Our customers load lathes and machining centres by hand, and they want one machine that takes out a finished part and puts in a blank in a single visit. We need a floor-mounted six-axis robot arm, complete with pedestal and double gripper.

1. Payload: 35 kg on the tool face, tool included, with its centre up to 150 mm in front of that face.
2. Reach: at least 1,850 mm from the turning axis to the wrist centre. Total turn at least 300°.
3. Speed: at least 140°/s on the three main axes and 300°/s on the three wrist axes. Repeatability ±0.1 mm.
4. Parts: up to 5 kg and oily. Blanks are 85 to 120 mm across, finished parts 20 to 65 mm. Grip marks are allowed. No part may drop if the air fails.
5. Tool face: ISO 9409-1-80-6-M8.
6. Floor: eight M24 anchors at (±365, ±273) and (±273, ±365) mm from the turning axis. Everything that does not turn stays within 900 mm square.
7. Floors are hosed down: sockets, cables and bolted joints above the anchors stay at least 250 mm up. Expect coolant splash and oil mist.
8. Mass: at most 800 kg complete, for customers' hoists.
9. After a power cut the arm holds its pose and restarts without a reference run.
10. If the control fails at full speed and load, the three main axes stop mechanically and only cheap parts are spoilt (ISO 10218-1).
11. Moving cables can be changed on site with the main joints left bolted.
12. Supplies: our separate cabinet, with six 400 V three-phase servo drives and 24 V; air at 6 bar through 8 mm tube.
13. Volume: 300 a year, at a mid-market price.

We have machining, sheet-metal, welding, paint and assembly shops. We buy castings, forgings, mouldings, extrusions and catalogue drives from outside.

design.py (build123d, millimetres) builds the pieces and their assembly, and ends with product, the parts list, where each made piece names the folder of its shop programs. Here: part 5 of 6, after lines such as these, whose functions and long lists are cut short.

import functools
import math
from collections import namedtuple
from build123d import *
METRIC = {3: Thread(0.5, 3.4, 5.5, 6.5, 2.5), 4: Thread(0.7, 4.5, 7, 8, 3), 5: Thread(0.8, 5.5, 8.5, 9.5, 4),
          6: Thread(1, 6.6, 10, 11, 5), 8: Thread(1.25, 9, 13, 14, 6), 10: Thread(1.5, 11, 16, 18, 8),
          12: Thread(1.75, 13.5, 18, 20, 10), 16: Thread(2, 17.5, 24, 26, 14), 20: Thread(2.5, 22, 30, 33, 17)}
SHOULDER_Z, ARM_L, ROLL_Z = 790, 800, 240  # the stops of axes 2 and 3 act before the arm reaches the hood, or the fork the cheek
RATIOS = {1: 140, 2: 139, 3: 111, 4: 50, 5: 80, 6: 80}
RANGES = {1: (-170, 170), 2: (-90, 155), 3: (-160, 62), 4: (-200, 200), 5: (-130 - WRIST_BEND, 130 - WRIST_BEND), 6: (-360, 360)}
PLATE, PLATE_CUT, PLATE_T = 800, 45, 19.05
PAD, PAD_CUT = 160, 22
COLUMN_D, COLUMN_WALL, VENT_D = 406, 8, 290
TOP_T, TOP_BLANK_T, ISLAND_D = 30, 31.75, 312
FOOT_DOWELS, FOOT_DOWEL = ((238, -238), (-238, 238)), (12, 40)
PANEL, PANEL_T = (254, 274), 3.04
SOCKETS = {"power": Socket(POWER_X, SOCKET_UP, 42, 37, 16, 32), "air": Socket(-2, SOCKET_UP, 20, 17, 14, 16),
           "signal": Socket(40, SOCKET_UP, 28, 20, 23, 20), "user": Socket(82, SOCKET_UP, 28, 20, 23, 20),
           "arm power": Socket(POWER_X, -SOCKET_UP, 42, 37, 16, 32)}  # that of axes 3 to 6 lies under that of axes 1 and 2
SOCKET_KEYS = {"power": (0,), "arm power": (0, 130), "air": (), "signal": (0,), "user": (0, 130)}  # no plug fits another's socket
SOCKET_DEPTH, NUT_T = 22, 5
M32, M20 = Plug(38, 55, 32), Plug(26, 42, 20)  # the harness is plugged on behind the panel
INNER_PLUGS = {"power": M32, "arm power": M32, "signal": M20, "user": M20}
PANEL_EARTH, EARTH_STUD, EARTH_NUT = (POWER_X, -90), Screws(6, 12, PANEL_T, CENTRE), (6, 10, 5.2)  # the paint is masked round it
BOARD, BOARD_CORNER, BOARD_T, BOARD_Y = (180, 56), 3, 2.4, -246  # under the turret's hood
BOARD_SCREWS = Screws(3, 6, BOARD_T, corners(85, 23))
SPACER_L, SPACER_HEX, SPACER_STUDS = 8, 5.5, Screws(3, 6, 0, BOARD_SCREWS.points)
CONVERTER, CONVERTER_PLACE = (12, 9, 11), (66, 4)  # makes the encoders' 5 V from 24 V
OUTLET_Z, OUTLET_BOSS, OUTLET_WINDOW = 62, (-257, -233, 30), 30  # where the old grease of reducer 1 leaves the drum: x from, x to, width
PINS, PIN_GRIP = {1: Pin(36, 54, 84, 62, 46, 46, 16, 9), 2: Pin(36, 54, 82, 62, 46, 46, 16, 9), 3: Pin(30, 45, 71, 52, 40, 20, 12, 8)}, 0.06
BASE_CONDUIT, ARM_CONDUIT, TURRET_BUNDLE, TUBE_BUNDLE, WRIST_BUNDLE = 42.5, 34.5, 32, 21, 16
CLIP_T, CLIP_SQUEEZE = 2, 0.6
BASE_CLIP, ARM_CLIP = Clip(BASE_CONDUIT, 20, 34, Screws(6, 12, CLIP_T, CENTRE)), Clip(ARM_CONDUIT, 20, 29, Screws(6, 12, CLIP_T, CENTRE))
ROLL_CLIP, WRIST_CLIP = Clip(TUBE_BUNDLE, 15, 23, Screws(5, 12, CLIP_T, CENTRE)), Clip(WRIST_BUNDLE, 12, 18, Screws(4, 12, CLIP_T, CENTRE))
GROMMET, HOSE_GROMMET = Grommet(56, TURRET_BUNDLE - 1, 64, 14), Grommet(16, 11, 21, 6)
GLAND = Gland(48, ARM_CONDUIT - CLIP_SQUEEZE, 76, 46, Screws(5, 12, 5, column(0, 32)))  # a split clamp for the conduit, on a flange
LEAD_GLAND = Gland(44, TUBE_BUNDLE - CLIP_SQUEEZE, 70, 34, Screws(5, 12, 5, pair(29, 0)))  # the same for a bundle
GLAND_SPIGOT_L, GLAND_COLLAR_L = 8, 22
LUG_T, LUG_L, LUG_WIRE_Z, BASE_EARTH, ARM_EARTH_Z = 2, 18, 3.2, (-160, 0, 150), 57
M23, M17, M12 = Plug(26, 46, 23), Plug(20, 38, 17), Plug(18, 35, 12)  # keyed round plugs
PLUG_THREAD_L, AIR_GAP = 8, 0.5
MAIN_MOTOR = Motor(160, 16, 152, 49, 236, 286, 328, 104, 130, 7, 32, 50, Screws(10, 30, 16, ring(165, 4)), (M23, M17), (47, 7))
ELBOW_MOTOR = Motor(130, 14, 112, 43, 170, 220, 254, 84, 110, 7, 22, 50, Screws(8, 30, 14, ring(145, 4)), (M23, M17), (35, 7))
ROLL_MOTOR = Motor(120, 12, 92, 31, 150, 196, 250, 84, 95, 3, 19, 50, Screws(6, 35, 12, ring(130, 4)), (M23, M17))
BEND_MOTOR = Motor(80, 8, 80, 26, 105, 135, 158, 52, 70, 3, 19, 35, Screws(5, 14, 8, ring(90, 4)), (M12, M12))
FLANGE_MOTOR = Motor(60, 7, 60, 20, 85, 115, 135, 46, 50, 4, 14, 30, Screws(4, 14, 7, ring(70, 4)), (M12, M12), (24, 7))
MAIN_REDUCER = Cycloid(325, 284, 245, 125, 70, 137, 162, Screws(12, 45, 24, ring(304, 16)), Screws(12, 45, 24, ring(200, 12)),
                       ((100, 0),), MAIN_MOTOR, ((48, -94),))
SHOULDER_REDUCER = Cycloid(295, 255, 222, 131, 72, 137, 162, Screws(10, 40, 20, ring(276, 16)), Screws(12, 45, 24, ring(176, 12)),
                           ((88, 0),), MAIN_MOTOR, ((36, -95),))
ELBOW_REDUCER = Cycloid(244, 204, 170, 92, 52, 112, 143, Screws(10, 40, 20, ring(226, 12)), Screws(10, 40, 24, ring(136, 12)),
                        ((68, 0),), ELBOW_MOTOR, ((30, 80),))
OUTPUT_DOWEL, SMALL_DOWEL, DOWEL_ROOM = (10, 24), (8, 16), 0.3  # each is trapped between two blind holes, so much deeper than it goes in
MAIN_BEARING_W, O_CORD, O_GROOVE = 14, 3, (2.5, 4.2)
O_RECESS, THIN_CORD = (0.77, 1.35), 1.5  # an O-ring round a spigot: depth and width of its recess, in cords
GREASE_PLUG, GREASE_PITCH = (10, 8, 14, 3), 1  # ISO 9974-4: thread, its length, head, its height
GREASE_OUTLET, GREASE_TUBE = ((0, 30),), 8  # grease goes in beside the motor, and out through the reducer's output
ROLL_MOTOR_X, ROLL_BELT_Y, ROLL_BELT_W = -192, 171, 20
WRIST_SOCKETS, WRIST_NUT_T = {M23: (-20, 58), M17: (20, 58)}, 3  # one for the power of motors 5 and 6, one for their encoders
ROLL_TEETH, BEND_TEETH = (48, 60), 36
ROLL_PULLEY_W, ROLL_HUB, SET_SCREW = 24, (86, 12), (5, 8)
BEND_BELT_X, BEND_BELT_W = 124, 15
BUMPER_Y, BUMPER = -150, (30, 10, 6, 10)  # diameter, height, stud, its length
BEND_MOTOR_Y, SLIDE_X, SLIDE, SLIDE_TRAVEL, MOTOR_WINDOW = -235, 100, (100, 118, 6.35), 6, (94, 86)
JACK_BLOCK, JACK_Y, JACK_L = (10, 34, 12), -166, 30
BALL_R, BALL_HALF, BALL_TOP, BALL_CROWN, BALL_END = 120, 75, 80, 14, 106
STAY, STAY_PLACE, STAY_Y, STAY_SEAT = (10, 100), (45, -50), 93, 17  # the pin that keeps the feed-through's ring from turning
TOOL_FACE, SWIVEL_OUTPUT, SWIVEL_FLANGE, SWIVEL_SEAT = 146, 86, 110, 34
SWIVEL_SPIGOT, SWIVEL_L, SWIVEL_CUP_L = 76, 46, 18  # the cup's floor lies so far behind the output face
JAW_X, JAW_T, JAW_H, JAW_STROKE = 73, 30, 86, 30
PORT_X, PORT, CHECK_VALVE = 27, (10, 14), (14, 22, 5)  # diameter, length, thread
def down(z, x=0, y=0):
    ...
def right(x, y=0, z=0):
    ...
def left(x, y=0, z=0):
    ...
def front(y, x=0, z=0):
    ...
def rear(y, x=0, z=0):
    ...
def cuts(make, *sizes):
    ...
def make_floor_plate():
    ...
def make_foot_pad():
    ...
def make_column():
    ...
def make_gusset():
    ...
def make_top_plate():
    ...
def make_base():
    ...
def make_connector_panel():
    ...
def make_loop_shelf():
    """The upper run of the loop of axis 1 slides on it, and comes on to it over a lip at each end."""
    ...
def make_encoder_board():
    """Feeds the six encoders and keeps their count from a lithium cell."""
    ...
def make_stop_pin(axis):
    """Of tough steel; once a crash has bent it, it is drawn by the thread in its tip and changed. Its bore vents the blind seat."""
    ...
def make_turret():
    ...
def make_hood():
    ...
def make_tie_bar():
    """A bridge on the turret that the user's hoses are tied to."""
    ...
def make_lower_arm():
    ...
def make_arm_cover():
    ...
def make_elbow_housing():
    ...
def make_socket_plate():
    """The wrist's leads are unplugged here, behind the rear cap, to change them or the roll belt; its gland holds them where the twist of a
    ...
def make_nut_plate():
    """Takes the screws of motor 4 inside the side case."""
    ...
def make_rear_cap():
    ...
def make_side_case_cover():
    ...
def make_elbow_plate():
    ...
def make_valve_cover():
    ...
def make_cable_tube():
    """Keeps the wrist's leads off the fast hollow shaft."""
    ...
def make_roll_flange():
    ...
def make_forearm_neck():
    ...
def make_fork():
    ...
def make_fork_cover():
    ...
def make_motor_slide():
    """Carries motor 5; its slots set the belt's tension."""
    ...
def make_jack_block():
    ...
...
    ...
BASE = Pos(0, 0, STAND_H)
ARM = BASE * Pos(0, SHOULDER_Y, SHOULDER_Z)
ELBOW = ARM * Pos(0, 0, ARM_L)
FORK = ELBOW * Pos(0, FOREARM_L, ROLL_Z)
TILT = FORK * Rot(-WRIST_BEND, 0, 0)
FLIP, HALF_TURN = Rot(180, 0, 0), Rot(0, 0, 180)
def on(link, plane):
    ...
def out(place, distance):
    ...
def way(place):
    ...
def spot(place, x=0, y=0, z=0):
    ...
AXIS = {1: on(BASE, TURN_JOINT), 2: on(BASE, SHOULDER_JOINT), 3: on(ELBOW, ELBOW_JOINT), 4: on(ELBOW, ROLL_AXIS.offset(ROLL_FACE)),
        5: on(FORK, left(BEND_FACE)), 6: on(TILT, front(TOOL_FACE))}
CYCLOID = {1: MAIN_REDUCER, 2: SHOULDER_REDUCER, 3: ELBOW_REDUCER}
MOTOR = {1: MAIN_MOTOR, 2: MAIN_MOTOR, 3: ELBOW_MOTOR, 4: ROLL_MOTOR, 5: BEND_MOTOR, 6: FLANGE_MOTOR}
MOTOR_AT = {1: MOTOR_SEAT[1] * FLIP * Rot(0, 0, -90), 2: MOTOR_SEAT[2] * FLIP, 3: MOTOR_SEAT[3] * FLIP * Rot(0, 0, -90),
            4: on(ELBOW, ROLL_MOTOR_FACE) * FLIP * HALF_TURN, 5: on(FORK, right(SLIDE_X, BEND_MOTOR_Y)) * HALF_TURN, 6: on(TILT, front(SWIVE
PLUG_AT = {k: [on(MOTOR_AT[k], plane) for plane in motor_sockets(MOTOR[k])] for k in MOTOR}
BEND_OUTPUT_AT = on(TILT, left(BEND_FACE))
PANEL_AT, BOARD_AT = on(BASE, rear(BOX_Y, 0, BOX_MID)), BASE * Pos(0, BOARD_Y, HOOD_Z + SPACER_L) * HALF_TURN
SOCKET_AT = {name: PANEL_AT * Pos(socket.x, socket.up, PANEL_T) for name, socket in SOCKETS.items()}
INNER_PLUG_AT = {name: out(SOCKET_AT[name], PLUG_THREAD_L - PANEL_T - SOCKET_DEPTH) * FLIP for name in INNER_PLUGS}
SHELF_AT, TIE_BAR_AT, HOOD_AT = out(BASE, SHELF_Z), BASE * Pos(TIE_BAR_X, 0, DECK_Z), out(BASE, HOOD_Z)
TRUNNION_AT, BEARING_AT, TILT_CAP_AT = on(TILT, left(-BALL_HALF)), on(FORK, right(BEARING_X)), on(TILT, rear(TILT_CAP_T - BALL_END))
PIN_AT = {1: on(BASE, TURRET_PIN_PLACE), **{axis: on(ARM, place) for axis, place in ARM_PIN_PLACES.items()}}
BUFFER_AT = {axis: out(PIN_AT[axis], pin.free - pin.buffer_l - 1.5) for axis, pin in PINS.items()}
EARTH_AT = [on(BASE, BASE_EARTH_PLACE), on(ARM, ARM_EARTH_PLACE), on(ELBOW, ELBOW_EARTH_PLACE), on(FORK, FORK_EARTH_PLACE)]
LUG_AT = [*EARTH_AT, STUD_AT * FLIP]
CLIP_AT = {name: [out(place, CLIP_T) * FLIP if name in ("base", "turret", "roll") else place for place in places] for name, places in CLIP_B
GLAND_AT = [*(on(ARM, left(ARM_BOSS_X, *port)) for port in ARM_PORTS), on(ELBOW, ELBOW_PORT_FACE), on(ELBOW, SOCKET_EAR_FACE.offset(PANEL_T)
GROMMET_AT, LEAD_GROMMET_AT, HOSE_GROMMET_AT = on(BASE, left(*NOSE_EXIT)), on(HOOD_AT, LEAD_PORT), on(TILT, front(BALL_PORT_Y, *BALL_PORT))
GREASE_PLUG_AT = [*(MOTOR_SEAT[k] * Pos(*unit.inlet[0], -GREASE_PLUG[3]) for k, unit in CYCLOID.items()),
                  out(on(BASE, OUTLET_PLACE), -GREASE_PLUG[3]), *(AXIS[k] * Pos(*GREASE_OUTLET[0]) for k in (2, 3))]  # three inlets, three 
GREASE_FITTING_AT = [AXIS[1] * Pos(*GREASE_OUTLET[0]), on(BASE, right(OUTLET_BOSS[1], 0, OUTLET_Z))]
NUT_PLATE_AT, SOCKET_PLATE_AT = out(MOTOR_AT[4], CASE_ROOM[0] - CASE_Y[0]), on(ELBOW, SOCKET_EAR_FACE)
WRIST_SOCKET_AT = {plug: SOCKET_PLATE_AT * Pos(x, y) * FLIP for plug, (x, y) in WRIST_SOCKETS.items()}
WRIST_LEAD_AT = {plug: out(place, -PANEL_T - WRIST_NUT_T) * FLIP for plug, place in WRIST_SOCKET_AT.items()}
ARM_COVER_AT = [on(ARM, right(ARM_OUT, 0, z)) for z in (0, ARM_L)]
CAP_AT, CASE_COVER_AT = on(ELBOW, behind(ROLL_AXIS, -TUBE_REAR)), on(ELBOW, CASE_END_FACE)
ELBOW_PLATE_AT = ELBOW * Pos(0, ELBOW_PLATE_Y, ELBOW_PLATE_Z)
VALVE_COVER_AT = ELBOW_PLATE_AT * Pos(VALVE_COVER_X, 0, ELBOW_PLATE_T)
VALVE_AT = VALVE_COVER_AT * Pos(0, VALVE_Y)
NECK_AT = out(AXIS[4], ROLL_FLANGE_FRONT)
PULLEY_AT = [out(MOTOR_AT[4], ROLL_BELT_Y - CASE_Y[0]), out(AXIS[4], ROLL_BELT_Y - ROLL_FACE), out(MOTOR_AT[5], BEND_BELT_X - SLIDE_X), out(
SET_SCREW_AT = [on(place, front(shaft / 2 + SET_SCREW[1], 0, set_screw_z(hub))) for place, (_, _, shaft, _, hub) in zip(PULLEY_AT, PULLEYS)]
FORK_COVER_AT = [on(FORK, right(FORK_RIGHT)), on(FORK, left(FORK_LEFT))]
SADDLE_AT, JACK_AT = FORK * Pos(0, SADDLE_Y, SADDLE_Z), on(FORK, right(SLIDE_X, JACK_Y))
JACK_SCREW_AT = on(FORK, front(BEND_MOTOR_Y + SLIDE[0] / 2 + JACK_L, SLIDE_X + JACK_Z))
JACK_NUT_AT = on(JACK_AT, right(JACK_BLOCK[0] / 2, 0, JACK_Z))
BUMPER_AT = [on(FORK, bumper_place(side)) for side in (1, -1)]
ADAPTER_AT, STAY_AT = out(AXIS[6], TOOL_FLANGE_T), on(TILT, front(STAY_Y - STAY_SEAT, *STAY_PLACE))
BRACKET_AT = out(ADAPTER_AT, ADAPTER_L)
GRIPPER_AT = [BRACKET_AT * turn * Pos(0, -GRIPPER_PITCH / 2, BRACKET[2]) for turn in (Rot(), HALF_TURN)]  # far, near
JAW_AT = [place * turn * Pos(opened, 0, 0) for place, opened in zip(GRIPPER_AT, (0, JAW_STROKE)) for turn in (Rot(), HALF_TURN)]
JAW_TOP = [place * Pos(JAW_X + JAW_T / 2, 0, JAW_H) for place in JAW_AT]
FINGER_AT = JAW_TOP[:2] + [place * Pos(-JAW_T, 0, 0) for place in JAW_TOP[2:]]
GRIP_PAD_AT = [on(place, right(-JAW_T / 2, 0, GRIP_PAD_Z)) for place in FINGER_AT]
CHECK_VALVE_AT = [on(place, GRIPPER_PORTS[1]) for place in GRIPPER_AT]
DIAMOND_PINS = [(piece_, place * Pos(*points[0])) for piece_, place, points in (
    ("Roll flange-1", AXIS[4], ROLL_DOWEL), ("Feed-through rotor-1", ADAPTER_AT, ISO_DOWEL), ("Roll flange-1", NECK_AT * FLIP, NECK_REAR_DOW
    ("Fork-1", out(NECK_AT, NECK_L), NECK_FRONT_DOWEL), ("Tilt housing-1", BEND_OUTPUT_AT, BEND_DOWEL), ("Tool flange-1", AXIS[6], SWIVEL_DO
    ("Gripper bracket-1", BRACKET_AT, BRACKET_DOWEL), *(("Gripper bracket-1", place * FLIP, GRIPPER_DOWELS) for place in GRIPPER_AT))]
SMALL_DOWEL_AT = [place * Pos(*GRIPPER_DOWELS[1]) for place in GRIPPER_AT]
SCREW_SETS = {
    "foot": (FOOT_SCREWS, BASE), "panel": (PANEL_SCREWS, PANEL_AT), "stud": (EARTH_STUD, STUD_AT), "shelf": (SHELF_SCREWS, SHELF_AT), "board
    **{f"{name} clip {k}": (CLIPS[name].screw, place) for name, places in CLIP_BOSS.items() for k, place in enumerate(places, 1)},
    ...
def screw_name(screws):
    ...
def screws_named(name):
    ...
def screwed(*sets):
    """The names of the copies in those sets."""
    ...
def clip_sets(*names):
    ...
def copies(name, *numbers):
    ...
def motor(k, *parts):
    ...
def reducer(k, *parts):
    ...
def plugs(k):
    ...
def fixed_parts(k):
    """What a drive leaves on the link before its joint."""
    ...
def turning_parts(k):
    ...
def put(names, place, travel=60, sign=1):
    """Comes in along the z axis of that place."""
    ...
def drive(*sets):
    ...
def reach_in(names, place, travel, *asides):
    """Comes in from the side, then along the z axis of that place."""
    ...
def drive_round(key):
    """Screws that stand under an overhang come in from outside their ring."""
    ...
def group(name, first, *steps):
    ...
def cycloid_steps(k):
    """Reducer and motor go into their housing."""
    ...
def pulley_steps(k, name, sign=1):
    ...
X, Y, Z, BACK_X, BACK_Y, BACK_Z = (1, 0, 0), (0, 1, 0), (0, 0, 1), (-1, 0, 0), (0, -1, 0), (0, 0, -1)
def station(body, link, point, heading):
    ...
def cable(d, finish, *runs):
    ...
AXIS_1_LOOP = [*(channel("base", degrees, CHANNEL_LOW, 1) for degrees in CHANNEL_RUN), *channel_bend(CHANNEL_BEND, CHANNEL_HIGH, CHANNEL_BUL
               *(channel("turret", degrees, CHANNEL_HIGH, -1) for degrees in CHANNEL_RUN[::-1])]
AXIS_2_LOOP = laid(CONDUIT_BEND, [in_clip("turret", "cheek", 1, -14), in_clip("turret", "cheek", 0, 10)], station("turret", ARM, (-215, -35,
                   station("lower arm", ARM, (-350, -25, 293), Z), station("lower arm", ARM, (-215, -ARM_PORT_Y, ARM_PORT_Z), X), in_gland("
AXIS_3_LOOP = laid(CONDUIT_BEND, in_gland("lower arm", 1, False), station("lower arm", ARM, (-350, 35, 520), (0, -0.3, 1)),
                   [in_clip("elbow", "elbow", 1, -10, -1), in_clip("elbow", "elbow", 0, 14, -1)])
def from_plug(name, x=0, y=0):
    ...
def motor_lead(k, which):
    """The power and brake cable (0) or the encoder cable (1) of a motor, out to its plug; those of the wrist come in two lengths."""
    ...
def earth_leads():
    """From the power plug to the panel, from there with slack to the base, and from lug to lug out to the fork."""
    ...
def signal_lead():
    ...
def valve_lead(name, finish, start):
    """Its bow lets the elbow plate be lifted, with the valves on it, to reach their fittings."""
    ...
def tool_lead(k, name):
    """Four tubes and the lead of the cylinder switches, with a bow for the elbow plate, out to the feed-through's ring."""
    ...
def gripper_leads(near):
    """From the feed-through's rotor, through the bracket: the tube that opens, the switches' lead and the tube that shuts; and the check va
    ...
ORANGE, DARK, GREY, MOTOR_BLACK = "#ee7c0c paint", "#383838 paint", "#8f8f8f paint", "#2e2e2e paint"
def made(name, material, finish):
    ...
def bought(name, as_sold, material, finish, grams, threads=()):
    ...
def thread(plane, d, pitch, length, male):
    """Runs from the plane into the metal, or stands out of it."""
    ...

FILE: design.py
def tapped(make, *sizes):
    return [thread(Plane(holes.plane.location * Pos(x, y, 0)), holes.thread, holes.fine or METRIC[holes.thread].pitch, holes.thread_depth, False)
            for holes in cuts(make, *sizes).values() if getattr(holes, "thread", 0) for x, y in holes.points]

def motor_pieces(name, sizes, as_sold, kg):
    sockets = [thread(plane, plug.thread, 1, PLUG_THREAD_L, True) for plane, plug in zip(motor_sockets(sizes), sizes.plugs)]
    on_brake = int(sizes.plugs[0] != M12)
    as_sold = f"AC servo motor {as_sold}, with {'shaft seal, ' * bool(sizes.seal)}24 V holding brake, and 17-bit multi-turn absolute encoder that reads its winding's thermistor"
    sealing = [bought(f"{name} seal", as_sold, "rubber FKM", "black rubber", sizes.shaft // 3),
               (f"{name} O-ring", {"bought": f"ORING {sizes.pilot}x{THIN_CORD if sizes == FLANGE_MOTOR else O_CORD}"})] if sizes.seal else []
    return [bought(f"{name} stator", as_sold, "steel", MOTOR_BLACK, round(600 * kg)), bought(f"{name} rotor", as_sold, "steel", "steel", round(240 * kg), tapped(make_rotor, sizes)),
            bought(f"{name} brake", as_sold, "steel", MOTOR_BLACK, round(130 * kg), sockets[:on_brake]),
            bought(f"{name} encoder", as_sold, "aluminium", MOTOR_BLACK, round(30 * kg), sockets[on_brake:]), *sealing]


def reducer_pieces(name, as_sold, threads, **grams):
    return [bought(f"{name} {part.replace('_', ' ')}", as_sold, "steel", "blackened steel" if part == "case" else "steel", weight, threads if part == "output" else ()) for part, weight in grams.items()]


def pulley_piece(name, teeth, width, shaft, flanges, hub):
    r = hub[0] / 2 if hub else pulley_r(teeth)
    return bought(name, f"HTD 5M pulley, {teeth} teeth, {width} wide, {('no flange', 'one flange', 'two flanges')[len(flanges)]}, bore {shaft} H7 with keyway", "aluminium", "aluminium",
                  round(0.0027 * make_pulley(teeth, width, shaft, flanges, hub).volume), [thread(front(r, 0, set_screw_z(hub)), SET_SCREW[0], METRIC[SET_SCREW[0]].pitch, r - shaft / 2, False)])


def screw_piece(screws):
    if screws.kind != "ISO10644":
        return screw_name(screws), {"bought": f"{screws.kind} M{screws.size}x{screws.length}"}
    return bought(screw_name(screws), f"socket cap screw M{screws.size}x{screws.length} with captive hardened washer, ISO 10644", "steel", "blackened steel", 17,
                  [thread(down(0), screws.size, METRIC[screws.size].pitch, screws.length, True)])


def hinge(name, parent, child, place, sign=1, **more):
    return {"name": name, "type": "hinge", "on": parent, "moves": child, "at": spot(place), "axis": [sign * v for v in way(place)], **more}


if __name__ == "__main__":
    assembly = Compound(children=[
        *[Rot(0, 0, 90 * k) * Pos((PLATE - PAD) / 2, (PLATE - PAD) / 2, 0) * make_foot_pad() for k in range(4)],  # Foot pad
        Pos(0, 0, PLATE_T) * make_floor_plate(),  # Floor plate-1
        Pos(0, 0, 2 * PLATE_T) * make_column(),  # Column-1
        *[on(Rot(0, 0, 90 * k), rear(PLATE_T / 2, COLUMN_D / 2, 2 * PLATE_T)) * make_gusset() for k in range(4)],  # Gusset
        out(BASE, -TOP_T) * make_top_plate(),  # Top plate-1
        *[BASE * Pos(x, y, -FOOT_DOWEL[1] / 2) * make_dowel(*FOOT_DOWEL) for x, y in FOOT_DOWELS],  # Foot dowel
        BASE * make_base(),  # Base-1
        PANEL_AT * make_connector_panel(),  # Connector panel-1
        SOCKET_AT["power"] * make_socket("power"),  # Power socket-1
        SOCKET_AT["arm power"] * make_socket("arm power"),  # Arm power socket-1
        SOCKET_AT["air"] * make_socket("air"),  # Air inlet-1
        SOCKET_AT["signal"] * make_socket("signal"),  # Signal socket-1
        SOCKET_AT["user"] * make_socket("user"),  # User socket-1
        *[out(SOCKET_AT[name], -PANEL_T - NUT_T) * make_nut(32, 38, NUT_T) for name in ("power", "arm power")],  # Lock nut M32
        out(SOCKET_AT["air"], -PANEL_T - NUT_T) * make_nut(16, 20, NUT_T),  # Lock nut M16-1
        *[out(SOCKET_AT[name], -PANEL_T - NUT_T) * make_nut(20, 24, NUT_T) for name in ("signal", "user")],  # Lock nut M20
        INNER_PLUG_AT["power"] * make_plug(M32),  # Inner power plug-1
        INNER_PLUG_AT["arm power"] * make_plug(M32),  # Inner arm power plug-1
        INNER_PLUG_AT["signal"] * make_plug(M20),  # Inner signal plug-1
        INNER_PLUG_AT["user"] * make_plug(M20),  # Inner user plug-1
        out(LUG_AT[4], LUG_T) * make_nut(*EARTH_NUT),  # Earth nut-1
        *[BOARD_AT * Pos(x, y, -SPACER_L) * make_spacer() for x, y in BOARD_SCREWS.points],  # Board spacer
        BOARD_AT * make_encoder_board(),  # Encoder board-1
        BOARD_AT * Pos(*CONVERTER_PLACE, BOARD_T) * make_converter(),  # Board converter-1
        SHELF_AT * make_loop_shelf(),  # Loop shelf-1
        *[place * make_clip(BASE_CLIP) for place in CLIP_AT["base"] + CLIP_AT["turret"]],  # Harness clip
        *[place * make_clip(ARM_CLIP) for place in CLIP_AT["cheek"] + CLIP_AT["elbow"]],  # Arm clip
        CLIP_AT["roll"][0] * make_clip(ROLL_CLIP),  # Roll clip-1
        *[place * make_clip(WRIST_CLIP) for place in CLIP_AT["fork"] + CLIP_AT["trunnion"]],  # Wrist clip
        *[place * make_gland(GLAND) for place in GLAND_AT[:2]],  # Harness gland
        *[place * make_gland(LEAD_GLAND) for place in GLAND_AT[2:]],  # Lead gland
        GROMMET_AT * make_grommet(GROMMET),  # Harness grommet-1
        LEAD_GROMMET_AT * make_lead_grommet(),  # Lead grommet-1
        HOSE_GROMMET_AT * make_grommet(HOSE_GROMMET),  # Hose grommet-1
        *[place * make_earth_lug() for place in LUG_AT],  # Earth lug
        PIN_AT[1] * make_stop_pin(1),  # Turret stop pin-1
        PIN_AT[2] * make_stop_pin(2),  # Arm stop pin-1
        PIN_AT[3] * make_stop_pin(3),  # Elbow stop pin-1
        *[BUFFER_AT[k] * make_buffer(PINS[k]) for k in (1, 2)],  # Stop buffer
        BUFFER_AT[3] * make_buffer(PINS[3]),  # Stop sleeve-1
        BASE * make_turret(),  # Turret-1
        HOOD_AT * make_hood(),  # Turret hood-1
        TIE_BAR_AT * make_tie_bar(),  # Tie bar-1
        ARM * make_lower_arm(),  # Lower arm-1
        *[place * make_arm_cover() for place in ARM_COVER_AT],  # Arm cover
        ELBOW * make_elbow_housing(),  # Elbow housing-1
        CAP_AT * make_rear_cap(),  # Rear cap-1
        CASE_COVER_AT * make_side_case_cover(),  # Side case cover-1
        NUT_PLATE_AT * make_nut_plate(),  # Nut plate-1
        SOCKET_PLATE_AT * make_socket_plate(),  # Socket plate-1
        ELBOW_PLATE_AT * make_elbow_plate(),  # Elbow plate-1
        VALVE_AT * make_valves(),  # Valve block-1
        VALVE_COVER_AT * make_valve_cover(),  # Valve cover-1
        AXIS[4] * make_cable_tube(),  # Cable tube-1
        AXIS[4] * make_roll_flange(),  # Roll flange-1
        NECK_AT * make_forearm_neck(),  # Forearm neck-1
        FORK * make_fork(),  # Fork-1
        *[place * make_fork_cover() for place in FORK_COVER_AT],  # Fork cover
        SADDLE_AT * make_saddle(),  # Hose saddle-1
        *[place * make_bumper() for place in BUMPER_AT],  # Wrist bumper
        MOTOR_AT[5] * make_motor_slide(),  # Motor slide-1
        JACK_AT * make_jack_block(),  # Jack block-1
        JACK_SCREW_AT * make_screw("ISO4017", 4, JACK_L),  # Jack screw-1
        JACK_NUT_AT * make_nut(4, 7, 3.2),  # Jack nut-1
        BEARING_AT * make_bearing_ring(True),  # Support bearing outer ring-1
        BEARING_AT * make_bearing_ring(False),  # Support bearing inner ring-1
        TRUNNION_AT * make_trunnion(),  # Trunnion-1
        TILT * make_tilt_housing(),  # Tilt housing-1
        TILT_CAP_AT * make_tilt_cap(),  # Tilt cap-1
        on(TILT, front(BALL_END)) * make_motor_flange(),  # Motor flange-1
        AXIS[6] * make_tool_flange(),  # Tool flange-1
        STAY_AT * make_dowel(*STAY),  # Stay pin-1
        ADAPTER_AT * make_feed_rotor(),  # Feed-through rotor-1
        ADAPTER_AT * make_feed_ring(),  # Feed-through ring-1
        BRACKET_AT * make_gripper_bracket(),  # Gripper bracket-1
        *[place * make_gripper_body() for place in GRIPPER_AT],  # Gripper body
        *[place * make_jaw() for place in JAW_AT],  # Gripper jaw
        *[place * make_finger_carrier() for place in JAW_TOP[2:]],  # Finger carrier
        *[place * make_finger() for place in FINGER_AT],  # Finger
        *[place * make_grip_pad() for place in GRIP_PAD_AT],  # Grip pad
        *[place * make_check_valve() for place in CHECK_VALVE_AT],  # Check valve
        *[MOTOR_AT[k] * make_stator(MAIN_MOTOR) for k in (1, 2)],  # Main motor stator
        *[MOTOR_AT[k] * make_rotor(MAIN_MOTOR) for k in (1, 2)],  # Main motor rotor
        *[MOTOR_AT[k] * make_brake(MAIN_MOTOR) for k in (1, 2)],  # Main motor brake
        *[MOTOR_AT[k] * make_encoder(MAIN_MOTOR) for k in (1, 2)],  # Main motor encoder
        *[MOTOR_AT[k] * make_shaft_seal(MAIN_MOTOR) for k in (1, 2)],  # Main motor seal
        *[out(MOTOR_AT[k], O_RECESS[0] * O_CORD / 2) * make_o_ring(MAIN_MOTOR.pilot) for k in (1, 2)],  # Main motor O-ring
        MOTOR_AT[3] * make_stator(ELBOW_MOTOR),  # Elbow motor stator-1
        MOTOR_AT[3] * make_rotor(ELBOW_MOTOR),  # Elbow motor rotor-1
        MOTOR_AT[3] * make_brake(ELBOW_MOTOR),  # Elbow motor brake-1
        MOTOR_AT[3] * make_encoder(ELBOW_MOTOR),  # Elbow motor encoder-1
        MOTOR_AT[3] * make_shaft_seal(ELBOW_MOTOR),  # Elbow motor seal-1
        out(MOTOR_AT[3], O_RECESS[0] * O_CORD / 2) * make_o_ring(ELBOW_MOTOR.pilot),  # Elbow motor O-ring-1
        MOTOR_AT[4] * make_stator(ROLL_MOTOR),  # Roll motor stator-1
        MOTOR_AT[4] * make_rotor(ROLL_MOTOR),  # Roll motor rotor-1
        MOTOR_AT[4] * make_brake(ROLL_MOTOR),  # Roll motor brake-1
        MOTOR_AT[4] * make_encoder(ROLL_MOTOR),  # Roll motor encoder-1
        MOTOR_AT[5] * make_stator(BEND_MOTOR),  # Bend motor stator-1
        MOTOR_AT[5] * make_rotor(BEND_MOTOR),  # Bend motor rotor-1
        MOTOR_AT[5] * make_brake(BEND_MOTOR),  # Bend motor brake-1
        MOTOR_AT[5] * make_encoder(BEND_MOTOR),  # Bend motor encoder-1
        MOTOR_AT[6] * make_stator(FLANGE_MOTOR),  # Flange motor stator-1
        MOTOR_AT[6] * make_rotor(FLANGE_MOTOR),  # Flange motor rotor-1
        MOTOR_AT[6] * make_brake(FLANGE_MOTOR),  # Flange motor brake-1
        MOTOR_AT[6] * make_encoder(FLANGE_MOTOR),  # Flange motor encoder-1
        MOTOR_AT[6] * make_shaft_seal(FLANGE_MOTOR),  # Flange motor seal-1
        out(MOTOR_AT[6], O_RECESS[0] * THIN_CORD / 2) * make_o_ring(FLANGE_MOTOR.pilot, THIN_CORD),  # Flange motor O-ring-1
        *[PLUG_AT[k][0] * make_plug(M23) for k in (1, 2, 3, 4)],  # Power plug
        *[PLUG_AT[k][1] * make_plug(M17) for k in (1, 2, 3, 4)],  # Encoder plug
        *[PLUG_AT[k][0] * make_plug(M12) for k in (5, 6)],  # Wrist power plug
        *[PLUG_AT[k][1] * make_plug(M12) for k in (5, 6)],  # Wrist encoder plug
        WRIST_LEAD_AT[M23] * make_plug(M23),  # Loom power plug-1
        WRIST_LEAD_AT[M17] * make_plug(M17),  # Loom encoder plug-1
        WRIST_SOCKET_AT[M23] * make_wrist_socket(M23),  # Wrist power socket-1
        WRIST_SOCKET_AT[M17] * make_wrist_socket(M17),  # Wrist encoder socket-1
        out(WRIST_LEAD_AT[M23], -WRIST_NUT_T) * make_nut(M23.thread, M23.d + 1, WRIST_NUT_T),  # Lock nut M23-1
        out(WRIST_LEAD_AT[M17], -WRIST_NUT_T) * make_nut(M17.thread, M17.d + 1, WRIST_NUT_T),  # Lock nut M17-1
        AXIS[1] * make_cycloid_case(MAIN_REDUCER),  # Main reducer case-1
        AXIS[1] * make_cycloid_output(MAIN_REDUCER),  # Main reducer output-1
        *[out(AXIS[1], race[3]) * make_ring(*race[:3]) for race in main_bearings(MAIN_REDUCER)],  # Main reducer bearing
        MOTOR_AT[1] * make_input_gear(MAIN_REDUCER),  # Main reducer input gear-1
        out(AXIS[1], o_ring_z(MAIN_REDUCER)) * make_o_ring(MAIN_REDUCER.body - 2 * O_GROOVE[0]),  # Main reducer O-ring-1
        AXIS[2] * make_cycloid_case(SHOULDER_REDUCER),  # Shoulder reducer case-1
        AXIS[2] * make_cycloid_output(SHOULDER_REDUCER),  # Shoulder reducer output-1
        *[out(AXIS[2], race[3]) * make_ring(*race[:3]) for race in main_bearings(SHOULDER_REDUCER)],  # Shoulder reducer bearing
        MOTOR_AT[2] * make_input_gear(SHOULDER_REDUCER),  # Shoulder reducer input gear-1
        out(AXIS[2], o_ring_z(SHOULDER_REDUCER)) * make_o_ring(SHOULDER_REDUCER.body - 2 * O_GROOVE[0]),  # Shoulder reducer O-ring-1
        AXIS[3] * make_cycloid_case(ELBOW_REDUCER),  # Elbow reducer case-1
        AXIS[3] * make_cycloid_output(ELBOW_REDUCER),  # Elbow reducer output-1
        *[out(AXIS[3], race[3]) * make_ring(*race[:3]) for race in main_bearings(ELBOW_REDUCER)],  # Elbow reducer bearing
        MOTOR_AT[3] * make_input_gear(ELBOW_REDUCER),  # Elbow reducer input gear-1
        out(AXIS[3], o_ring_z(ELBOW_REDUCER)) * make_o_ring(ELBOW_REDUCER.body - 2 * O_GROOVE[0]),  # Elbow reducer O-ring-1
        *[place * make_grease_plug() for place in GREASE_PLUG_AT],  # Grease plug
        *[place * make_grease_fitting() for place in GREASE_FITTING_AT],  # Grease fitting
        *[AXIS[k] * Pos(*unit.dowel[0], -OUTPUT_DOWEL[1] / 2) * make_diamond_pin(*OUTPUT_DOWEL) for k, unit in CYCLOID.items()],  # Output dowel
        AXIS[4] * make_roll_case(),  # Roll reducer case-1
        AXIS[4] * make_roll_output(),  # Roll reducer output-1
        out(AXIS[4], ROLL_RACE[3]) * make_ring(*ROLL_RACE[:3]),  # Roll reducer bearing-1
        AXIS[4] * make_roll_input(),  # Roll reducer wave generator-1
        AXIS[5] * make_bend_case(),  # Bend reducer case-1
        BEND_OUTPUT_AT * make_bend_output(),  # Bend reducer output-1
        out(AXIS[5], BEND_RACE[3]) * make_ring(*BEND_RACE[:3]),  # Bend reducer bearing-1
        AXIS[5] * make_bend_input(),  # Bend reducer wave generator-1
        AXIS[6] * make_swivel_case(),  # Flange reducer case-1
        AXIS[6] * make_swivel_output(),  # Flange reducer output-1
        out(AXIS[6], SWIVEL_RACE[3]) * make_ring(*SWIVEL_RACE[:3]),  # Flange reducer bearing-1
        MOTOR_AT[6] * make_swivel_cam(),  # Flange reducer wave generator-1
        out(AXIS[6], -SWIVEL_SEAT - O_RECESS[0] * THIN_CORD / 2) * make_o_ring(SWIVEL_SPIGOT, THIN_CORD),  # Flange reducer O-ring-1
        *[out(place, -SMALL_DOWEL[1] / 2) * make_dowel(*SMALL_DOWEL) for place in SMALL_DOWEL_AT],  # Small dowel
        *[out(place, -SMALL_DOWEL[1] / 2) * make_diamond_pin(*SMALL_DOWEL) for _, place in DIAMOND_PINS],  # Diamond pin
        PULLEY_AT[0] * make_pulley(*PULLEYS[0]),  # Roll motor pulley-1
        PULLEY_AT[1] * make_pulley(*PULLEYS[1]),  # Roll pulley-1
        PULLEY_AT[2] * make_pulley(*PULLEYS[2]),  # Bend motor pulley-1
        PULLEY_AT[3] * make_pulley(*PULLEYS[3]),  # Bend pulley-1
        *[place * make_screw("ISO4026", *SET_SCREW) for place in SET_SCREW_AT],  # Set screw
        on(ELBOW, front(ROLL_BELT_Y, ROLL_MOTOR_X, ROLL_Z)) * make_belt(*ROLL_TEETH, -ROLL_MOTOR_X, ROLL_BELT_W),  # Roll belt-1
        PULLEY_AT[2] * HALF_TURN * make_belt(BEND_TEETH, BEND_TEETH, -BEND_MOTOR_Y, BEND_BELT_W),  # Bend belt-1
        *screws_named("Countersunk screw M4x12"),  # Countersunk screw M4x12
        *screws_named("Cap screw M3x6"),  # Cap screw M3x6
        *screws_named("Cap screw M4x12"),  # Cap screw M4x12
        *screws_named("Cap screw M4x14"),  # Cap screw M4x14
        *screws_named("Cap screw M4x16"),  # Cap screw M4x16
        *screws_named("Cap screw M4x20"),  # Cap screw M4x20
        *screws_named("Cap screw M4x40"),  # Cap screw M4x40
        *screws_named("Cap screw M5x12"),  # Cap screw M5x12
        *screws_named("Cap screw M5x14"),  # Cap screw M5x14
        *screws_named("Cap screw M5x16"),  # Cap screw M5x16
        *screws_named("Cap screw M5x25"),  # Cap screw M5x25
        *screws_named("Cap screw M5x30"),  # Cap screw M5x30
        *screws_named("Cap screw M6x12"),  # Cap screw M6x12
        *screws_named("Cap screw M6x16"),  # Cap screw M6x16
        *screws_named("Cap screw M6x20"),  # Cap screw M6x20
        *screws_named("Cap screw M6x30"),  # Cap screw M6x30
        *screws_named("Cap screw M6x35"),  # Cap screw M6x35
        *screws_named("Cap screw M8x25"),  # Cap screw M8x25
        *screws_named("Cap screw M8x30"),  # Cap screw M8x30
        *screws_named("Cap screw M8x35"),  # Cap screw M8x35
        *screws_named("Cap screw M8x45"),  # Cap screw M8x45
        *screws_named("Cap screw M8x90"),  # Cap screw M8x90
        *screws_named("Cap screw M10x30"),  # Cap screw M10x30
        *screws_named("Cap screw M10x40"),  # Cap screw M10x40
        *screws_named("Cap screw M12x45"),  # Cap screw M12x45
        *screws_named("Cap screw M20x60"),  # Cap screw M20x60
        *screws_named("Button screw M5x12"),  # Button screw M5x12
        *screws_named("Washer screw M8x25"),  # Washer screw M8x25
    ])

    IRON, CAST_ALUMINIUM, BAR_ALUMINIUM, STEEL = "ductile iron", "aluminium A356", "aluminium 6061-T6", "mild steel S235"
    PEDESTAL = [*copies("Foot pad", 1, 2, 3, 4), *copies("Gusset", 1, 2, 3, 4)]
    LOOM_POWER, LOOM_SIGNAL = "12 poles, 630 V 8 A, with its earth on the shell", "12 poles"
    FEED_THROUGH = "rotary feed-through for ISO 9409-1-80, 4 air ways and 6 signals, 600 N m"
    PLATE_SOCKETS, PLATE_NUTS = ["Wrist power socket-1", "Wrist encoder socket-1"], ["Lock nut M23-1", "Lock nut M17-1"]
    PLATE_PLUGS = ["Loom power plug-1", "Loom encoder plug-1"]
    POLES = {"power": "630 V, for axes 1 and 2, 11 poles: 7 of 35 A for 4 mm2, 4 of 13 A; earth leads, and lies on the shell",
             "arm power": "630 V, for axes 3 to 6, 18 poles: 4 of 35 A for 4 mm2, 14 of 13 A; earth leads, and lies on the shell",
             "signal": "19 poles", "user": "12 poles"}
    JAWS = ("far jaw", "far counter jaw", "near jaw", "near counter jaw")
    product = {
        "name": "Six-axis handling robot, 35 kg, with double gripper",
        "yearly": 300,
        "pieces": dict([
            *(made(name, STEEL, GREY) for name in ("Foot pad", "Floor plate", "Column", "Gusset", "Top plate")),
            made("Base", IRON, DARK), made("Connector panel", STEEL, DARK), made("Loop shelf", STEEL, "zinc steel"), made("Encoder board", "FR4", "green"),
            *(made(name, "structural steel S355", "blackened steel") for name in ("Turret stop pin", "Arm stop pin", "Elbow stop pin")),
            *(made(name, IRON, ORANGE) for name in ("Turret", "Lower arm")),
            *(made(name, CAST_ALUMINIUM, ORANGE) for name in ("Turret hood", "Elbow housing", "Rear cap", "Forearm neck", "Fork", "Fork cover", "Tilt housing")),
            *(made(name, BAR_ALUMINIUM, ORANGE) for name in ("Tie bar", "Arm cover", "Side case cover", "Roll flange", "Tilt cap")),
            made("Elbow plate", BAR_ALUMINIUM, "#9a9694 paint"), made("Valve cover", CAST_ALUMINIUM, "#c4c4c4 paint"), made("Cable tube", "acetal (POM)", "white plastic"),
            *(made(name, BAR_ALUMINIUM, "aluminium") for name in ("Trunnion", "Gripper bracket", "Finger carrier")),
            *(made(name, STEEL, "blackened steel") for name in ("Motor slide", "Jack block", "Nut plate", "Socket plate")), made("Motor flange", BAR_ALUMINIUM, DARK),
            made("Tool flange", "alloy steel 42CrMo4", "steel"), made("Finger", BAR_ALUMINIUM, "#a9a81e paint"), made("Grip pad", "case-hardening steel 16MnCr5", "steel"),
            *motor_pieces("Main motor", MAIN_MOTOR, "400 V 15 A 4.5 kW, 21.5 N m, 4500 rpm at most", 21),
            *motor_pieces("Elbow motor", ELBOW_MOTOR, "400 V 9 A 2.5 kW, 11.9 N m, 4500 rpm at most", 10.5),
            *motor_pieces("Roll motor", ROLL_MOTOR, "400 V 2.7 A 1 kW, 3.2 N m, 5000 rpm at most", 5.5),
            *motor_pieces("Bend motor", BEND_MOTOR, "400 V 2 A 750 W, 2.4 N m, 5000 rpm at most", 3.2),
            *motor_pieces("Flange motor", FLANGE_MOTOR, "400 V 1.2 A 400 W, 1.27 N m, 6000 rpm at most", 1.7),
            *reducer_pieces("Main reducer", "two-stage cycloidal reducer 325, 1:141, 3136 N m, 7056 N m of tilt, with main bearings and output seal", tapped(make_cycloid_output, MAIN_REDUCER),
                            case=14500, output=26200, bearing=1400, input_gear=700),
            *reducer_pieces("Shoulder reducer", "compact two-stage cycloidal reducer 295, 1:139, 3724 N m, 27 rpm at most, with main bearings and output seal", tapped(make_cycloid_output, SHOULDER_REDUCER),
                            case=14000, output=26700, bearing=1300, input_gear=700),
            *reducer_pieces("Elbow reducer", "two-stage cycloidal reducer 244, 1:111, 1078 N m, with main bearings and output seal", tapped(make_cycloid_output, ELBOW_REDUCER),
                            case=5800, output=9800, bearing=600, input_gear=700),
            *reducer_pieces("Roll reducer", "hollow strain wave reducer 214, 1:50, 245 N m, 3500 rpm at most, with crossed roller bearing and seals", tapped(make_roll_output),
                            case=7600, output=4480, bearing=420, wave_generator=2000),
            *reducer_pieces("Bend reducer", "strain wave reducer, size 32, 1:80, with input shaft, crossed roller bearing and seals", tapped(make_bend_output),
                            case=1900, output=800, bearing=160, wave_generator=440),
            *reducer_pieces("Flange reducer", "strain wave reducer, cup type, size 25, 1:80, with crossed roller bearing for 258 N m of tilt, and seal", tapped(make_swivel_output),
                            case=750, output=870, bearing=150, wave_generator=250),
            *((f"{name} reducer O-ring", {"bought": f"ORING {unit.body - 2 * O_GROOVE[0]:g}x{O_CORD}"}) for name, unit in zip(("Main", "Shoulder", "Elbow"), CYCLOID.values())),
            ("Flange reducer O-ring", {"bought": f"ORING {SWIVEL_SPIGOT}x{THIN_CORD}"}),
            *(bought(name, as_sold, material, finish, grams, [thread(down(0), GREASE_PLUG[0], GREASE_PITCH, GREASE_PLUG[1], True)]) for name, as_sold, material, finish, grams in (
                ("Grease plug", "screw plug ISO 9974-4 M10x1 with captive FKM seal", "steel", "zinc steel", 7), ("Grease fitting", "push-in fitting M10x1 for 8 mm tube", "brass", "nickel", 16))),
            *(bought(f"Support bearing {ring_} ring", "ball bearing 6820-2RS C3, 100x125x13", "steel", "steel", 155) for ring_ in ("outer", "inner")),
            *(pulley_piece(name, *sizes) for name, sizes in zip(("Roll motor pulley", "Roll pulley", "Bend motor pulley", "Bend pulley"), PULLEYS)),
            bought("Roll belt", "toothed belt HTD 655-5M-20", "rubber CR", "black rubber", 50), bought("Bend belt", "toothed belt HTD 650-5M-15", "rubber CR", "black rubber", 38),
            *(bought(name, f"keyed round plug M{plug.thread}, {rating}", "zinc", "nickel", grams, [thread(down(0), plug.thread, 1, PLUG_THREAD_L + 1, False)])
              for name, plug, rating, grams in (("Power plug", M23, "6 poles, 630 V 30 A", 110), ("Encoder plug", M17, "12 poles", 55),
                                                ("Loom power plug", M23, LOOM_POWER, 110), ("Loom encoder plug", M17, LOOM_SIGNAL, 55),
                                                ("Wrist power plug", M12, "angled, M-coded, 6 poles, 630 V 8 A", 35), ("Wrist encoder plug", M12, "angled, A-coded, 8 poles", 30))),

            *(bought(name, f"keyed panel socket M{plug.thread}, {rating}", "zinc", "nickel", grams, [thread(down(0), plug.thread, 1, WRIST_STUB, True)])
              for name, plug, rating, grams in (("Wrist power socket", M23, LOOM_POWER, 100), ("Wrist encoder socket", M17, LOOM_SIGNAL, 50))),
            *(bought(f"Lock nut M{plug.thread}", f"panel lock nut M{plug.thread}x1", "brass", "nickel", 4, [thread(down(0), plug.thread, 1, WRIST_NUT_T, False)]) for plug in WRIST_SOCKETS),
            bought("Earth lug", "crimped ring terminal M6 for two leads of 4 mm2, on a serrated washer", "copper", "tin", 3),
            *(bought(f"{name.capitalize()} socket", f"feed-through panel socket M{plug.thread} with {('one key', 'two keys')[len(SOCKET_KEYS[name]) - 1]}, {POLES[name]}",
                     *{M32: ("aluminium", "aluminium", 120), M20: ("brass", "nickel", 60)}[plug], [thread(down(0), plug.thread, 1.5, PANEL_T + SOCKET_DEPTH, True)]) for name, plug in INNER_PLUGS.items()),
            *(bought(f"Inner {name} plug", f"keyed round plug M{plug.thread}, {POLES[name]}", "zinc", "nickel", {M32: 220, M20: 70}[plug], [thread(down(0), plug.thread, 1.5, PLUG_THREAD_L + 1, False)])
              for name, plug in INNER_PLUGS.items()),
            bought("Air inlet", "bulkhead air fitting M16 for 8 mm tube, 10 bar, push-in on both sides", "brass", "brass", 45, [thread(down(0), SOCKETS["air"].thread, 1.5, PANEL_T + SOCKET_DEPTH, True)]),
            *(bought(f"Lock nut M{d}", f"panel lock nut M{d}x1.5", "brass", "nickel", d // 2, [thread(down(0), d, 1.5, NUT_T, False)]) for d in (16, 20, 32)),
            bought("Board spacer", "hexagon spacer M3 x 8, male and female", "brass", "brass", 2,
                   [thread(down(0), SPACER_STUDS.size, METRIC[SPACER_STUDS.size].pitch, SPACER_STUDS.length, True), *tapped(make_spacer)]),
            bought("Board converter", "closed DC converter 24 V to 5 V, 1 A, with pins for soldering", "PA6", "black plastic", 3),
            *(bought(name, f"cushioned P-clip DIN 3016, {clip.bore} x {clip.width}", "steel", "zinc steel", grams)
              for name, clip, grams in (("Harness clip", BASE_CLIP, 36), ("Arm clip", ARM_CLIP, 30), ("Roll clip", ROLL_CLIP, 15), ("Wrist clip", WRIST_CLIP, 9))),
            bought("Harness gland", f"split flanged gland that clamps a conduit of {ARM_CONDUIT}, IP65", "PA6", "black plastic", 55),
            bought("Lead gland", f"split flanged gland with a rubber insert that clamps a bundle of {TUBE_BUNDLE}", "PA6", "black plastic", 50),
            *(bought(name, as_sold, "rubber EPDM", "black rubber", grams) for name, as_sold, grams in (
                ("Harness grommet", f"split grommet 56 for a bundle of {TURRET_BUNDLE}", 35), ("Lead grommet", "slit slide-in grommet for a notch of 28, for cables of 12 and 5", 14),
                ("Hose grommet", "grommet 16 for five lines of 4", 2))),
            bought("Hose saddle", "two-hole U saddle for 28 mm conduit", "aluminium", "aluminium", 36),
            bought("Stop buffer", "polyurethane sleeve 46 x 46 for a pin of 36, 90 Shore A", "rubber PU", "#d9690c plastic", 36),
            bought("Stop sleeve", "polyurethane sleeve 40 x 20 for a pin of 30, 90 Shore A", "rubber PU", "#d9690c plastic", 13),
            bought("Wrist bumper", "rubber bumper 30 x 10 with M6 stud", "rubber NR", "#f0f010 plastic", 14, [thread(down(0), BUMPER[2], 1, BUMPER[3], True)]),
            bought("Valve block", "manifold with two bistable 5/2 solenoid valves, 24 V 1 W, 8 bar, pressure switch, silencers, push-in fittings, M12 and M8 plugs", "aluminium", "aluminium", 450, tapped(make_valves)),
            bought("Feed-through rotor", FEED_THROUGH, "aluminium", "aluminium", 1700, tapped(make_feed_rotor)), bought("Feed-through ring", FEED_THROUGH, "aluminium", "aluminium", 700),
            bought("Check valve", "pilot-operated check valve M5 for 4 mm tube, 10 bar", "brass", "nickel", 18, [thread(down(0), CHECK_VALVE[2], METRIC[CHECK_VALVE[2]].pitch, CHECK_VALVE[2], True)]),
            *(bought(name, "pneumatic wide parallel gripper, bore 40, stroke 60, jaws linked by rack and pinion, with two cylinder switches", "aluminium", "aluminium", grams, tapped(make))
              for name, make, grams in (("Gripper body", make_gripper_body, 2100), ("Gripper jaw", make_jaw, 850))),
            *((name, {"bought": "ISO2338 {}x{}".format(*size)}) for name, size in (("Foot dowel", FOOT_DOWEL), ("Small dowel", SMALL_DOWEL), ("Stay pin", STAY))),
            *(bought(name, "diamond locating pin {} x {}, hardened and ground, shank m6, head f7".format(*size), "steel", "steel", grams)
              for name, size, grams in (("Output dowel", OUTPUT_DOWEL, 11), ("Diamond pin", SMALL_DOWEL, 5))),
            ("Set screw", {"bought": "ISO4026 M{}x{}".format(*SET_SCREW)}), ("Jack screw", {"bought": f"ISO4017 M4x{JACK_L}"}), ("Jack nut", {"bought": "ISO4032 M4"}),
            ("Earth nut", {"bought": f"ISO4032 M{EARTH_STUD.size}"}),
            # cap screws are of grade 12.9; all screws go in with medium threadlocker, and all covers on liquid sealant, which no join says
            *(screw_piece(screws) for screws, _ in SCREW_SETS.values()),
        ]),
        "bodies": {
            "base": ["Base-1", *turning_parts(1), "Output dowel-1"],
            "turret": ["Turret-1", "Turret hood-1", "Tie bar-1", *copies("Harness clip", 3, 4), *copies("Arm clip", 1, 2), "Harness grommet-1", "Lead grommet-1", "Turret stop pin-1", "Stop buffer-1",
                       "Encoder board-1", "Board converter-1", *copies("Board spacer", 1, 2, 3, 4), *fixed_parts(1), *fixed_parts(2), *screwed("hood", "tie bar", "board", *clip_sets("turret", "cheek"))],
            "lower arm": ["Lower arm-1", *copies("Arm cover", 1, 2), *copies("Harness gland", 1, 2), "Arm stop pin-1", "Stop buffer-2", "Elbow stop pin-1", "Stop sleeve-1", "Earth lug-2", *copies("Output dowel", 2, 3),
                          *copies("Grease plug", 5, 6), *turning_parts(2), *turning_parts(3), *screwed("arm cover 1", "arm cover 2", "gland 1", "gland 2", "earth 2")],
            "elbow": ["Elbow housing-1", "Rear cap-1", "Side case cover-1", "Elbow plate-1", "Valve block-1", "Valve cover-1", *copies("Lead gland", 1, 2), *copies("Arm clip", 3, 4), "Earth lug-3",
                      "Nut plate-1", "Roll belt-1", "Socket plate-1", *PLATE_SOCKETS, *PLATE_NUTS, *PLATE_PLUGS, *fixed_parts(3), *fixed_parts(4),
                      *screwed("socket plate", "rear cap", "case cover", "draw", "elbow plate", "valves", "valve cover", *clip_sets("elbow"), "gland 3", "gland 4", "earth 3")],
            "forearm": ["Roll flange-1", "Cable tube-1", *copies("Diamond pin", 1, 3, 4), "Forearm neck-1", "Fork-1", *copies("Fork cover", 1, 2), "Hose saddle-1", *copies("Wrist bumper", 1, 2),
                        "Motor slide-1", "Jack block-1", "Jack screw-1", "Jack nut-1", "Support bearing outer ring-1", "Bend belt-1", "Roll clip-1", "Wrist clip-1", "Earth lug-4", *turning_parts(4), *fixed_parts(5),
                        *screwed("cable tube", "neck rear", "neck front", "fork cover 1", "fork cover 2", "saddle", "slide", "jack block", *clip_sets("roll", "fork"), "earth 4")],
            "wrist": ["Tilt housing-1", "Tilt cap-1", "Trunnion-1", "Support bearing inner ring-1", "Motor flange-1", "Hose grommet-1", "Wrist clip-2", "Diamond pin-5",
                      "Stay pin-1", "Feed-through ring-1", *turning_parts(5), *fixed_parts(6), *screwed("trunnion", "tilt cap", *clip_sets("trunnion"))],
            "tool": ["Tool flange-1", *copies("Diamond pin", 2, 6, 7, 8, 9), *copies("Small dowel", 1, 2), "Feed-through rotor-1", "Gripper bracket-1", *copies("Gripper body", 1, 2), *copies("Check valve", 1, 2),
                     *turning_parts(6), *screwed("adapter", "bracket", "gripper 1", "gripper 2")],
            **{jaw: [f"Gripper jaw-{k}", f"Finger-{k}", f"Grip pad-{k}", *copies("Finger carrier", k - 2) * (k > 2), *screwed(f"jaw {k}", f"pad {k}", f"carrier {k}")] for k, jaw in enumerate(JAWS, 1)},
            **{f"rotor {k}": [*motor(k, "rotor"), *reducer(k, "input gear"), *screwed(f"shaft {k}")] for k in CYCLOID},
            "rotor 4": [*motor(4, "rotor"), "Roll motor pulley-1", "Set screw-1"], "input 4": [*reducer(4, "wave generator"), "Roll pulley-1", "Set screw-2"],
            "rotor 5": [*motor(5, "rotor"), "Bend motor pulley-1", "Set screw-3"], "input 5": [*reducer(5, "wave generator"), "Bend pulley-1", "Set screw-4"],
            "rotor 6": [*motor(6, "rotor"), *reducer(6, "wave generator"), *screwed("shaft 6")],
        },
        "joins": [  # the pedestal has MAG fillet welds
            *([name, "Floor plate-1", "weld"] for name in [*PEDESTAL, "Column-1"]), ["Top plate-1", "Column-1", "weld"],
            *([name, other, "weld"] for name in PEDESTAL[4:] for other in ("Column-1", "Top plate-1")),
            *([f"Foot dowel-{k}", "Top plate-1", "press"] for k in (1, 2)),
            *([f"Output dowel-{k}", link, "press"] for k, link in enumerate(("Base-1", "Lower arm-1", "Lower arm-1"), 1)),
            *([f"Diamond pin-{k}", name, "press"] for k, (name, _) in enumerate(DIAMOND_PINS, 1)),  # each with its lands across the line to the pilot
            *([f"Small dowel-{k}", "Gripper bracket-1", "press"] for k in (1, 2)), ["Stay pin-1", "Tilt housing-1", "press"],
            ["Turret stop pin-1", "Turret-1", "press"], ["Arm stop pin-1", "Lower arm-1", "press"], ["Elbow stop pin-1", "Lower arm-1", "press"],
            ["Stop buffer-1", "Turret stop pin-1", "press"], ["Stop buffer-2", "Arm stop pin-1", "press"], ["Stop sleeve-1", "Elbow stop pin-1", "press"],
            ["Harness grommet-1", "Turret-1", "press"], ["Hose grommet-1", "Tilt housing-1", "press"],
            ["Board converter-1", "Encoder board-1", "glue"],  # bonded down as well as soldered, against the arm's jolts
            ["Support bearing inner ring-1", "Trunnion-1", "press"], ["Support bearing outer ring-1", "Fork-1", "glue"],  # retaining compound, which sets where reducer 5 has placed the ring
        ],
        "joints": [
            hinge("axis 1", "base", "turret", AXIS[1], -1, range=RANGES[1]),
            hinge("axis 2", "turret", "lower arm", AXIS[2], -1, range=RANGES[2]),
            hinge("axis 3", "lower arm", "elbow", AXIS[3], -1, range=RANGES[3]),
            hinge("axis 4", "elbow", "forearm", AXIS[4], range=RANGES[4]),
            hinge("axis 5", "forearm", "wrist", on(FORK, left(0)), range=RANGES[5]),
            hinge("axis 6", "wrist", "tool", AXIS[6], range=RANGES[6]),
            *(hinge(f"rotor {k}", link, f"rotor {k}", MOTOR_AT[k], sign) for k, link, sign in
              ((1, "turret", -1), (2, "turret", -1), (3, "elbow", -1), (4, "elbow", 1), (5, "forearm", -1), (6, "wrist", 1))),
            hinge("input 4", "elbow", "input 4", AXIS[4]), hinge("input 5", "forearm", "input 5", AXIS[5]),
            *({**hinge(jaw, "tool", jaw, on(place, right(JAW_X))), "type": "slide", "range": [0, JAW_STROKE] if k < 2 else [-JAW_STROKE, 0]} for k, (jaw, place) in enumerate(zip(JAWS, JAW_AT))),
        ],
        # Axes 1, 2, 3 and 5 meet their buffers 1 to 10 degrees past the ends of their ranges.
        "stops": [{"joint": jaw, "at": end - JAW_STROKE * (k // 2), "between": [f"Gripper jaw-{k + 1}", f"Gripper body-{k // 2 + 1}"]} for k, jaw in enumerate(JAWS) for end in (0, JAW_STROKE)],
        "couples": [
            *({"follows": f"rotor {k}", "drive": f"axis {k}", "ratio": ratio, "between": reducer(k, "input gear", "output"), "unit": True}
              for k, ratio in ((1, -RATIOS[1] - 1), (2, RATIOS[2]), (3, -RATIOS[3]))),
            *({"follows": follower, "drive": f"axis {k}", "ratio": -RATIOS[k], "between": reducer(k, "wave generator", "output"), "unit": True}
              for k, follower in ((4, "input 4"), (5, "input 5"), (6, "rotor 6"))),
            {"follows": "rotor 4", "drive": "input 4", "between": ["Roll motor pulley-1", "Roll pulley-1"], "belt": "Roll belt-1"},
            {"follows": "rotor 5", "drive": "input 5", "between": ["Bend motor pulley-1", "Bend pulley-1"], "belt": "Bend belt-1"},
        ],
        "drives": [  # rated: the motor's torque through its gearing and their losses, or the reducer's rating where that is less
            *({"joint": f"axis {k}", "by": motor(k, "stator", "rotor"), "rated": rated, "peak": peak, "speed": speed, "brake": True} for k, rated, peak, speed in
              ((1, 2400, 4400, 180), (2, 2390, 4400, 160), (3, 1050, 1900, 238), (4, 145, 430, 400), (5, 140, 395, 330), (6, 76, 178, 407))),
            *({"joint": jaw, "by": [f"Gripper body-{k // 2 + 1}", f"Gripper jaw-{k + 1}"], "rated": 630, "peak": 630, "speed": 100} for k, jaw in enumerate(JAWS)),
        ],
        "tools": [{"on": "Tool flange-1", "at": spot(ADAPTER_AT), "payload_kg": 35}],  # the double gripper is 16 kg of it
        # Supplies, all from the controller's cabinet, which fuses each of them; its two-channel stop circuit cuts the six drives and drops the brakes:
        #   drives 1 to 6, 3 x 400 V: the two power sockets, their inner plugs, then one cable a motor; 15 A (30 peak) on 4 x 2.5 mm2 for axes 1 and 2, 9 A (18) on 4 x 1.5 for axis 3,
        #     and on 4 x 0.75 2.7 A (8) for axis 4, and 2 A (6) and 1.2 A (3.5) through the socket plate for axes 5 and 6
        #   brakes, 24 V, 1.2 A at most each, from the drives' brake outputs: two more cores in each power cable
        #   the power socket: earth and the 6 phases of axes 1 and 2 on its 35 A poles, and their 2 brakes on the 4 small ones
        #   the arm power socket: earth and the 3 phases of axis 3 on its 35 A poles; 9 phases, 4 brakes and their common return on the 14 small ones
        #   earth: 4 mm2 to each power socket's earth pole and shell, where the power cables' fourth cores end; from the power plug 4 mm2 to the panel's stud,
        #     and on to lugs on base, lower arm, elbow housing and fork; 0.07 ohm to the wrist
        #   encoders, 24 V, 0.15 A, and their RS-485 pairs: signal socket, signal cable, encoder board under the hood, whose converter makes 5 V, 0.6 A in all, one shielded cable a motor;
        #     3.6 V from the board's lithium cell while the power is off, and for 20 minutes from its hold-up capacitor while the cell is changed
        #   winding temperatures: each encoder reads its motor's thermistor and reports it on that pair, and the drive trips
        #   valves, pressure switch and cylinder switches, 24 V, 0.2 A, from the controller's I/O: user socket, user cable, valve block, one lead to the feed-through, one from it to each gripper
        #   air, 6 bar: air inlet, 8 mm tube, valve block, four 4 mm tubes through the feed-through, a check valve on each closing port, and out through the elbow plate;
        # The lines fill 54% of the base's conduit, and 56% of the arm's.
        "cables": [
            *(lead for k in MOTOR for which in (0, 1) for lead in motor_lead(k, which)), signal_lead(), *earth_leads(),
            valve_lead("air", "blue plastic", station("base", SOCKET_AT["air"], (0, 0, -PANEL_T - SOCKET_DEPTH), BACK_Z)), valve_lead("user", "grey rubber", from_plug("user")),
            *(tool_lead(k, name) for k, name in enumerate((0, 1, "switches", 2, 3))), *gripper_leads(0), *gripper_leads(1),
            cable(GREASE_TUBE, "white plastic", station("base", GREASE_FITTING_AT[0], (0, 0, 18), Z), station("base", BASE, (-100, 0, OUTLET_Z), BACK_X), station("base", GREASE_FITTING_AT[1], (0, 0, 18), BACK_Z)),
            *(cable(d - CLIP_SQUEEZE, "black plastic", loop) for d, loop in ((BASE_CONDUIT, AXIS_1_LOOP), (ARM_CONDUIT, AXIS_2_LOOP), (ARM_CONDUIT, AXIS_3_LOOP))),
        ],
        "order": [  # the harness goes in link by link, before each joint is shut
            {"put": ["Floor plate-1"]}, put(PEDESTAL[:4], BASE, 30, -1), put("Column-1", BASE), put(PEDESTAL[4:], BASE, 250), put("Top plate-1", BASE), put(copies("Foot dowel", 1, 2), BASE),
            group("foot", "Turret-1", put("Turret stop pin-1", PIN_AT[1], 110), put("Stop buffer-1", PIN_AT[1]), *cycloid_steps(1), reach_in(copies("Harness clip", 3, 4), BASE, 50, (0, -4), (0, 0, 110)), *drive(*clip_sets("turret")),
                  put(copies("Board spacer", 1, 2, 3, 4), BASE, 20), group("board", "Encoder board-1", put("Board converter-1", BASE, 20)), put("@board", BASE), *drive("board"),
                  group("hood", "Turret hood-1", put("Lead grommet-1", BASE, 45, -1)), put("@hood", BASE), put("Tie bar-1", BASE), *drive("hood", "tie bar"),
                  group("base", "Base-1", reach_in(copies("Harness clip", 1, 2), BASE, 50, (0, -240)), put("Earth lug-1", EARTH_AT[0], 240), *drive(*clip_sets("base"), "earth 1"),
                        reach_in(["Grease fitting-2"], GREASE_FITTING_AT[1], 20, (0, 320)), put("Loop shelf-1", BASE, 80), *drive("shelf"), put("Grease plug-4", GREASE_PLUG_AT[3], 20), put("Output dowel-1", BASE, 30)),
                  put("@base", AXIS[1], 130), *drive("output 1")),
            put("@foot", BASE), *drive_round("foot"),
            group("panel", "Connector panel-1", put(["Power socket-1", "Arm power socket-1", "Air inlet-1", "Signal socket-1", "User socket-1"], PANEL_AT),
                  put([*copies("Lock nut M32", 1, 2), "Lock nut M16-1", *copies("Lock nut M20", 1, 2)], PANEL_AT, 60, -1),
                  put("Earth lug-5", LUG_AT[4], 20), put("Earth nut-1", LUG_AT[4], 20), *drive("stud"), put([f"Inner {name} plug-1" for name in INNER_PLUGS], PANEL_AT, 20, -1)),
            put("@panel", PANEL_AT, 110), *drive("panel"),
            put("Harness grommet-1", GROMMET_AT, 25), put(copies("Arm clip", 1, 2), CLIP_AT["cheek"][0]), *drive(*clip_sets("cheek")), *cycloid_steps(2),
            group("lower arm", "Lower arm-1", put(copies("Harness gland", 1, 2), GLAND_AT[0], 25), put(["Arm stop pin-1", "Elbow stop pin-1"], PIN_AT[2], 110),
                  put(["Stop buffer-2", "Stop sleeve-1"], PIN_AT[2]), put("Earth lug-2", EARTH_AT[1], 120), *drive("gland 1", "gland 2", "earth 2"), put(copies("Output dowel", 2, 3), AXIS[2], 30, -1)),
            put("@lower arm", AXIS[2], 80), *drive("output 2"),
            group("elbow", "Elbow housing-1", put(copies("Arm clip", 3, 4), CLIP_AT["elbow"][0]), *drive(*clip_sets("elbow")), *cycloid_steps(3),
                  reach_in(["Lead gland-1"], GLAND_AT[2], GLAND_SPIGOT_L + 0.5, (0, 90)), *drive("gland 3"),
                  group("reducer 4", reducer(4, "case", "output", "bearing", "wave generator"), *pulley_steps(1, "Roll pulley-1", -1)),
                  put("@reducer 4", AXIS[4], 170), *drive("case 4"),
                  {"put": ["Roll belt-1"], "in_place": "threaded"},  # slid on from the pulley's open side; motor 4 then enters its loop, 4 mm slack
                  put("Nut plate-1", CASE_COVER_AT, 115),
                  group("motor 4", motor(4), *pulley_steps(0, "Roll motor pulley-1")), put("@motor 4", MOTOR_AT[4], 70, -1), *drive("motor 4"), reach_in(plugs(4), PLUG_AT[4][0], 15, (0, -28), (200, 0)),
                  put("Side case cover-1", CASE_COVER_AT), *drive("case cover", "draw")),  # the draw screws tension the belt, and the motor's screws are then drawn tight
            put("@elbow", AXIS[3], 70, -1), *drive("output 3"),
            put(copies("Arm cover", 1, 2), AXIS[2]), *drive("arm cover 1", "arm cover 2"),
            put("Cable tube-1", AXIS[4], 180), *drive("cable tube"),
            group("forearm", "Fork-1", *(put(f"Wrist bumper-{k}", place, 20) for k, place in enumerate(BUMPER_AT, 1)), put("Hose saddle-1", BASE), *drive("saddle"), put("Diamond pin-4", AXIS[4], 30, -1),
                  put("Forearm neck-1", NECK_AT, 60, -1), *drive("neck front"),
                  group("roll flange", "Roll flange-1", put("Diamond pin-1", AXIS[4], 30, -1), put("Diamond pin-3", AXIS[4], 30)), put("@roll flange", NECK_AT, 60, -1), *drive("neck rear")),
            put("@forearm", AXIS[4]), *drive_round("output 4"),
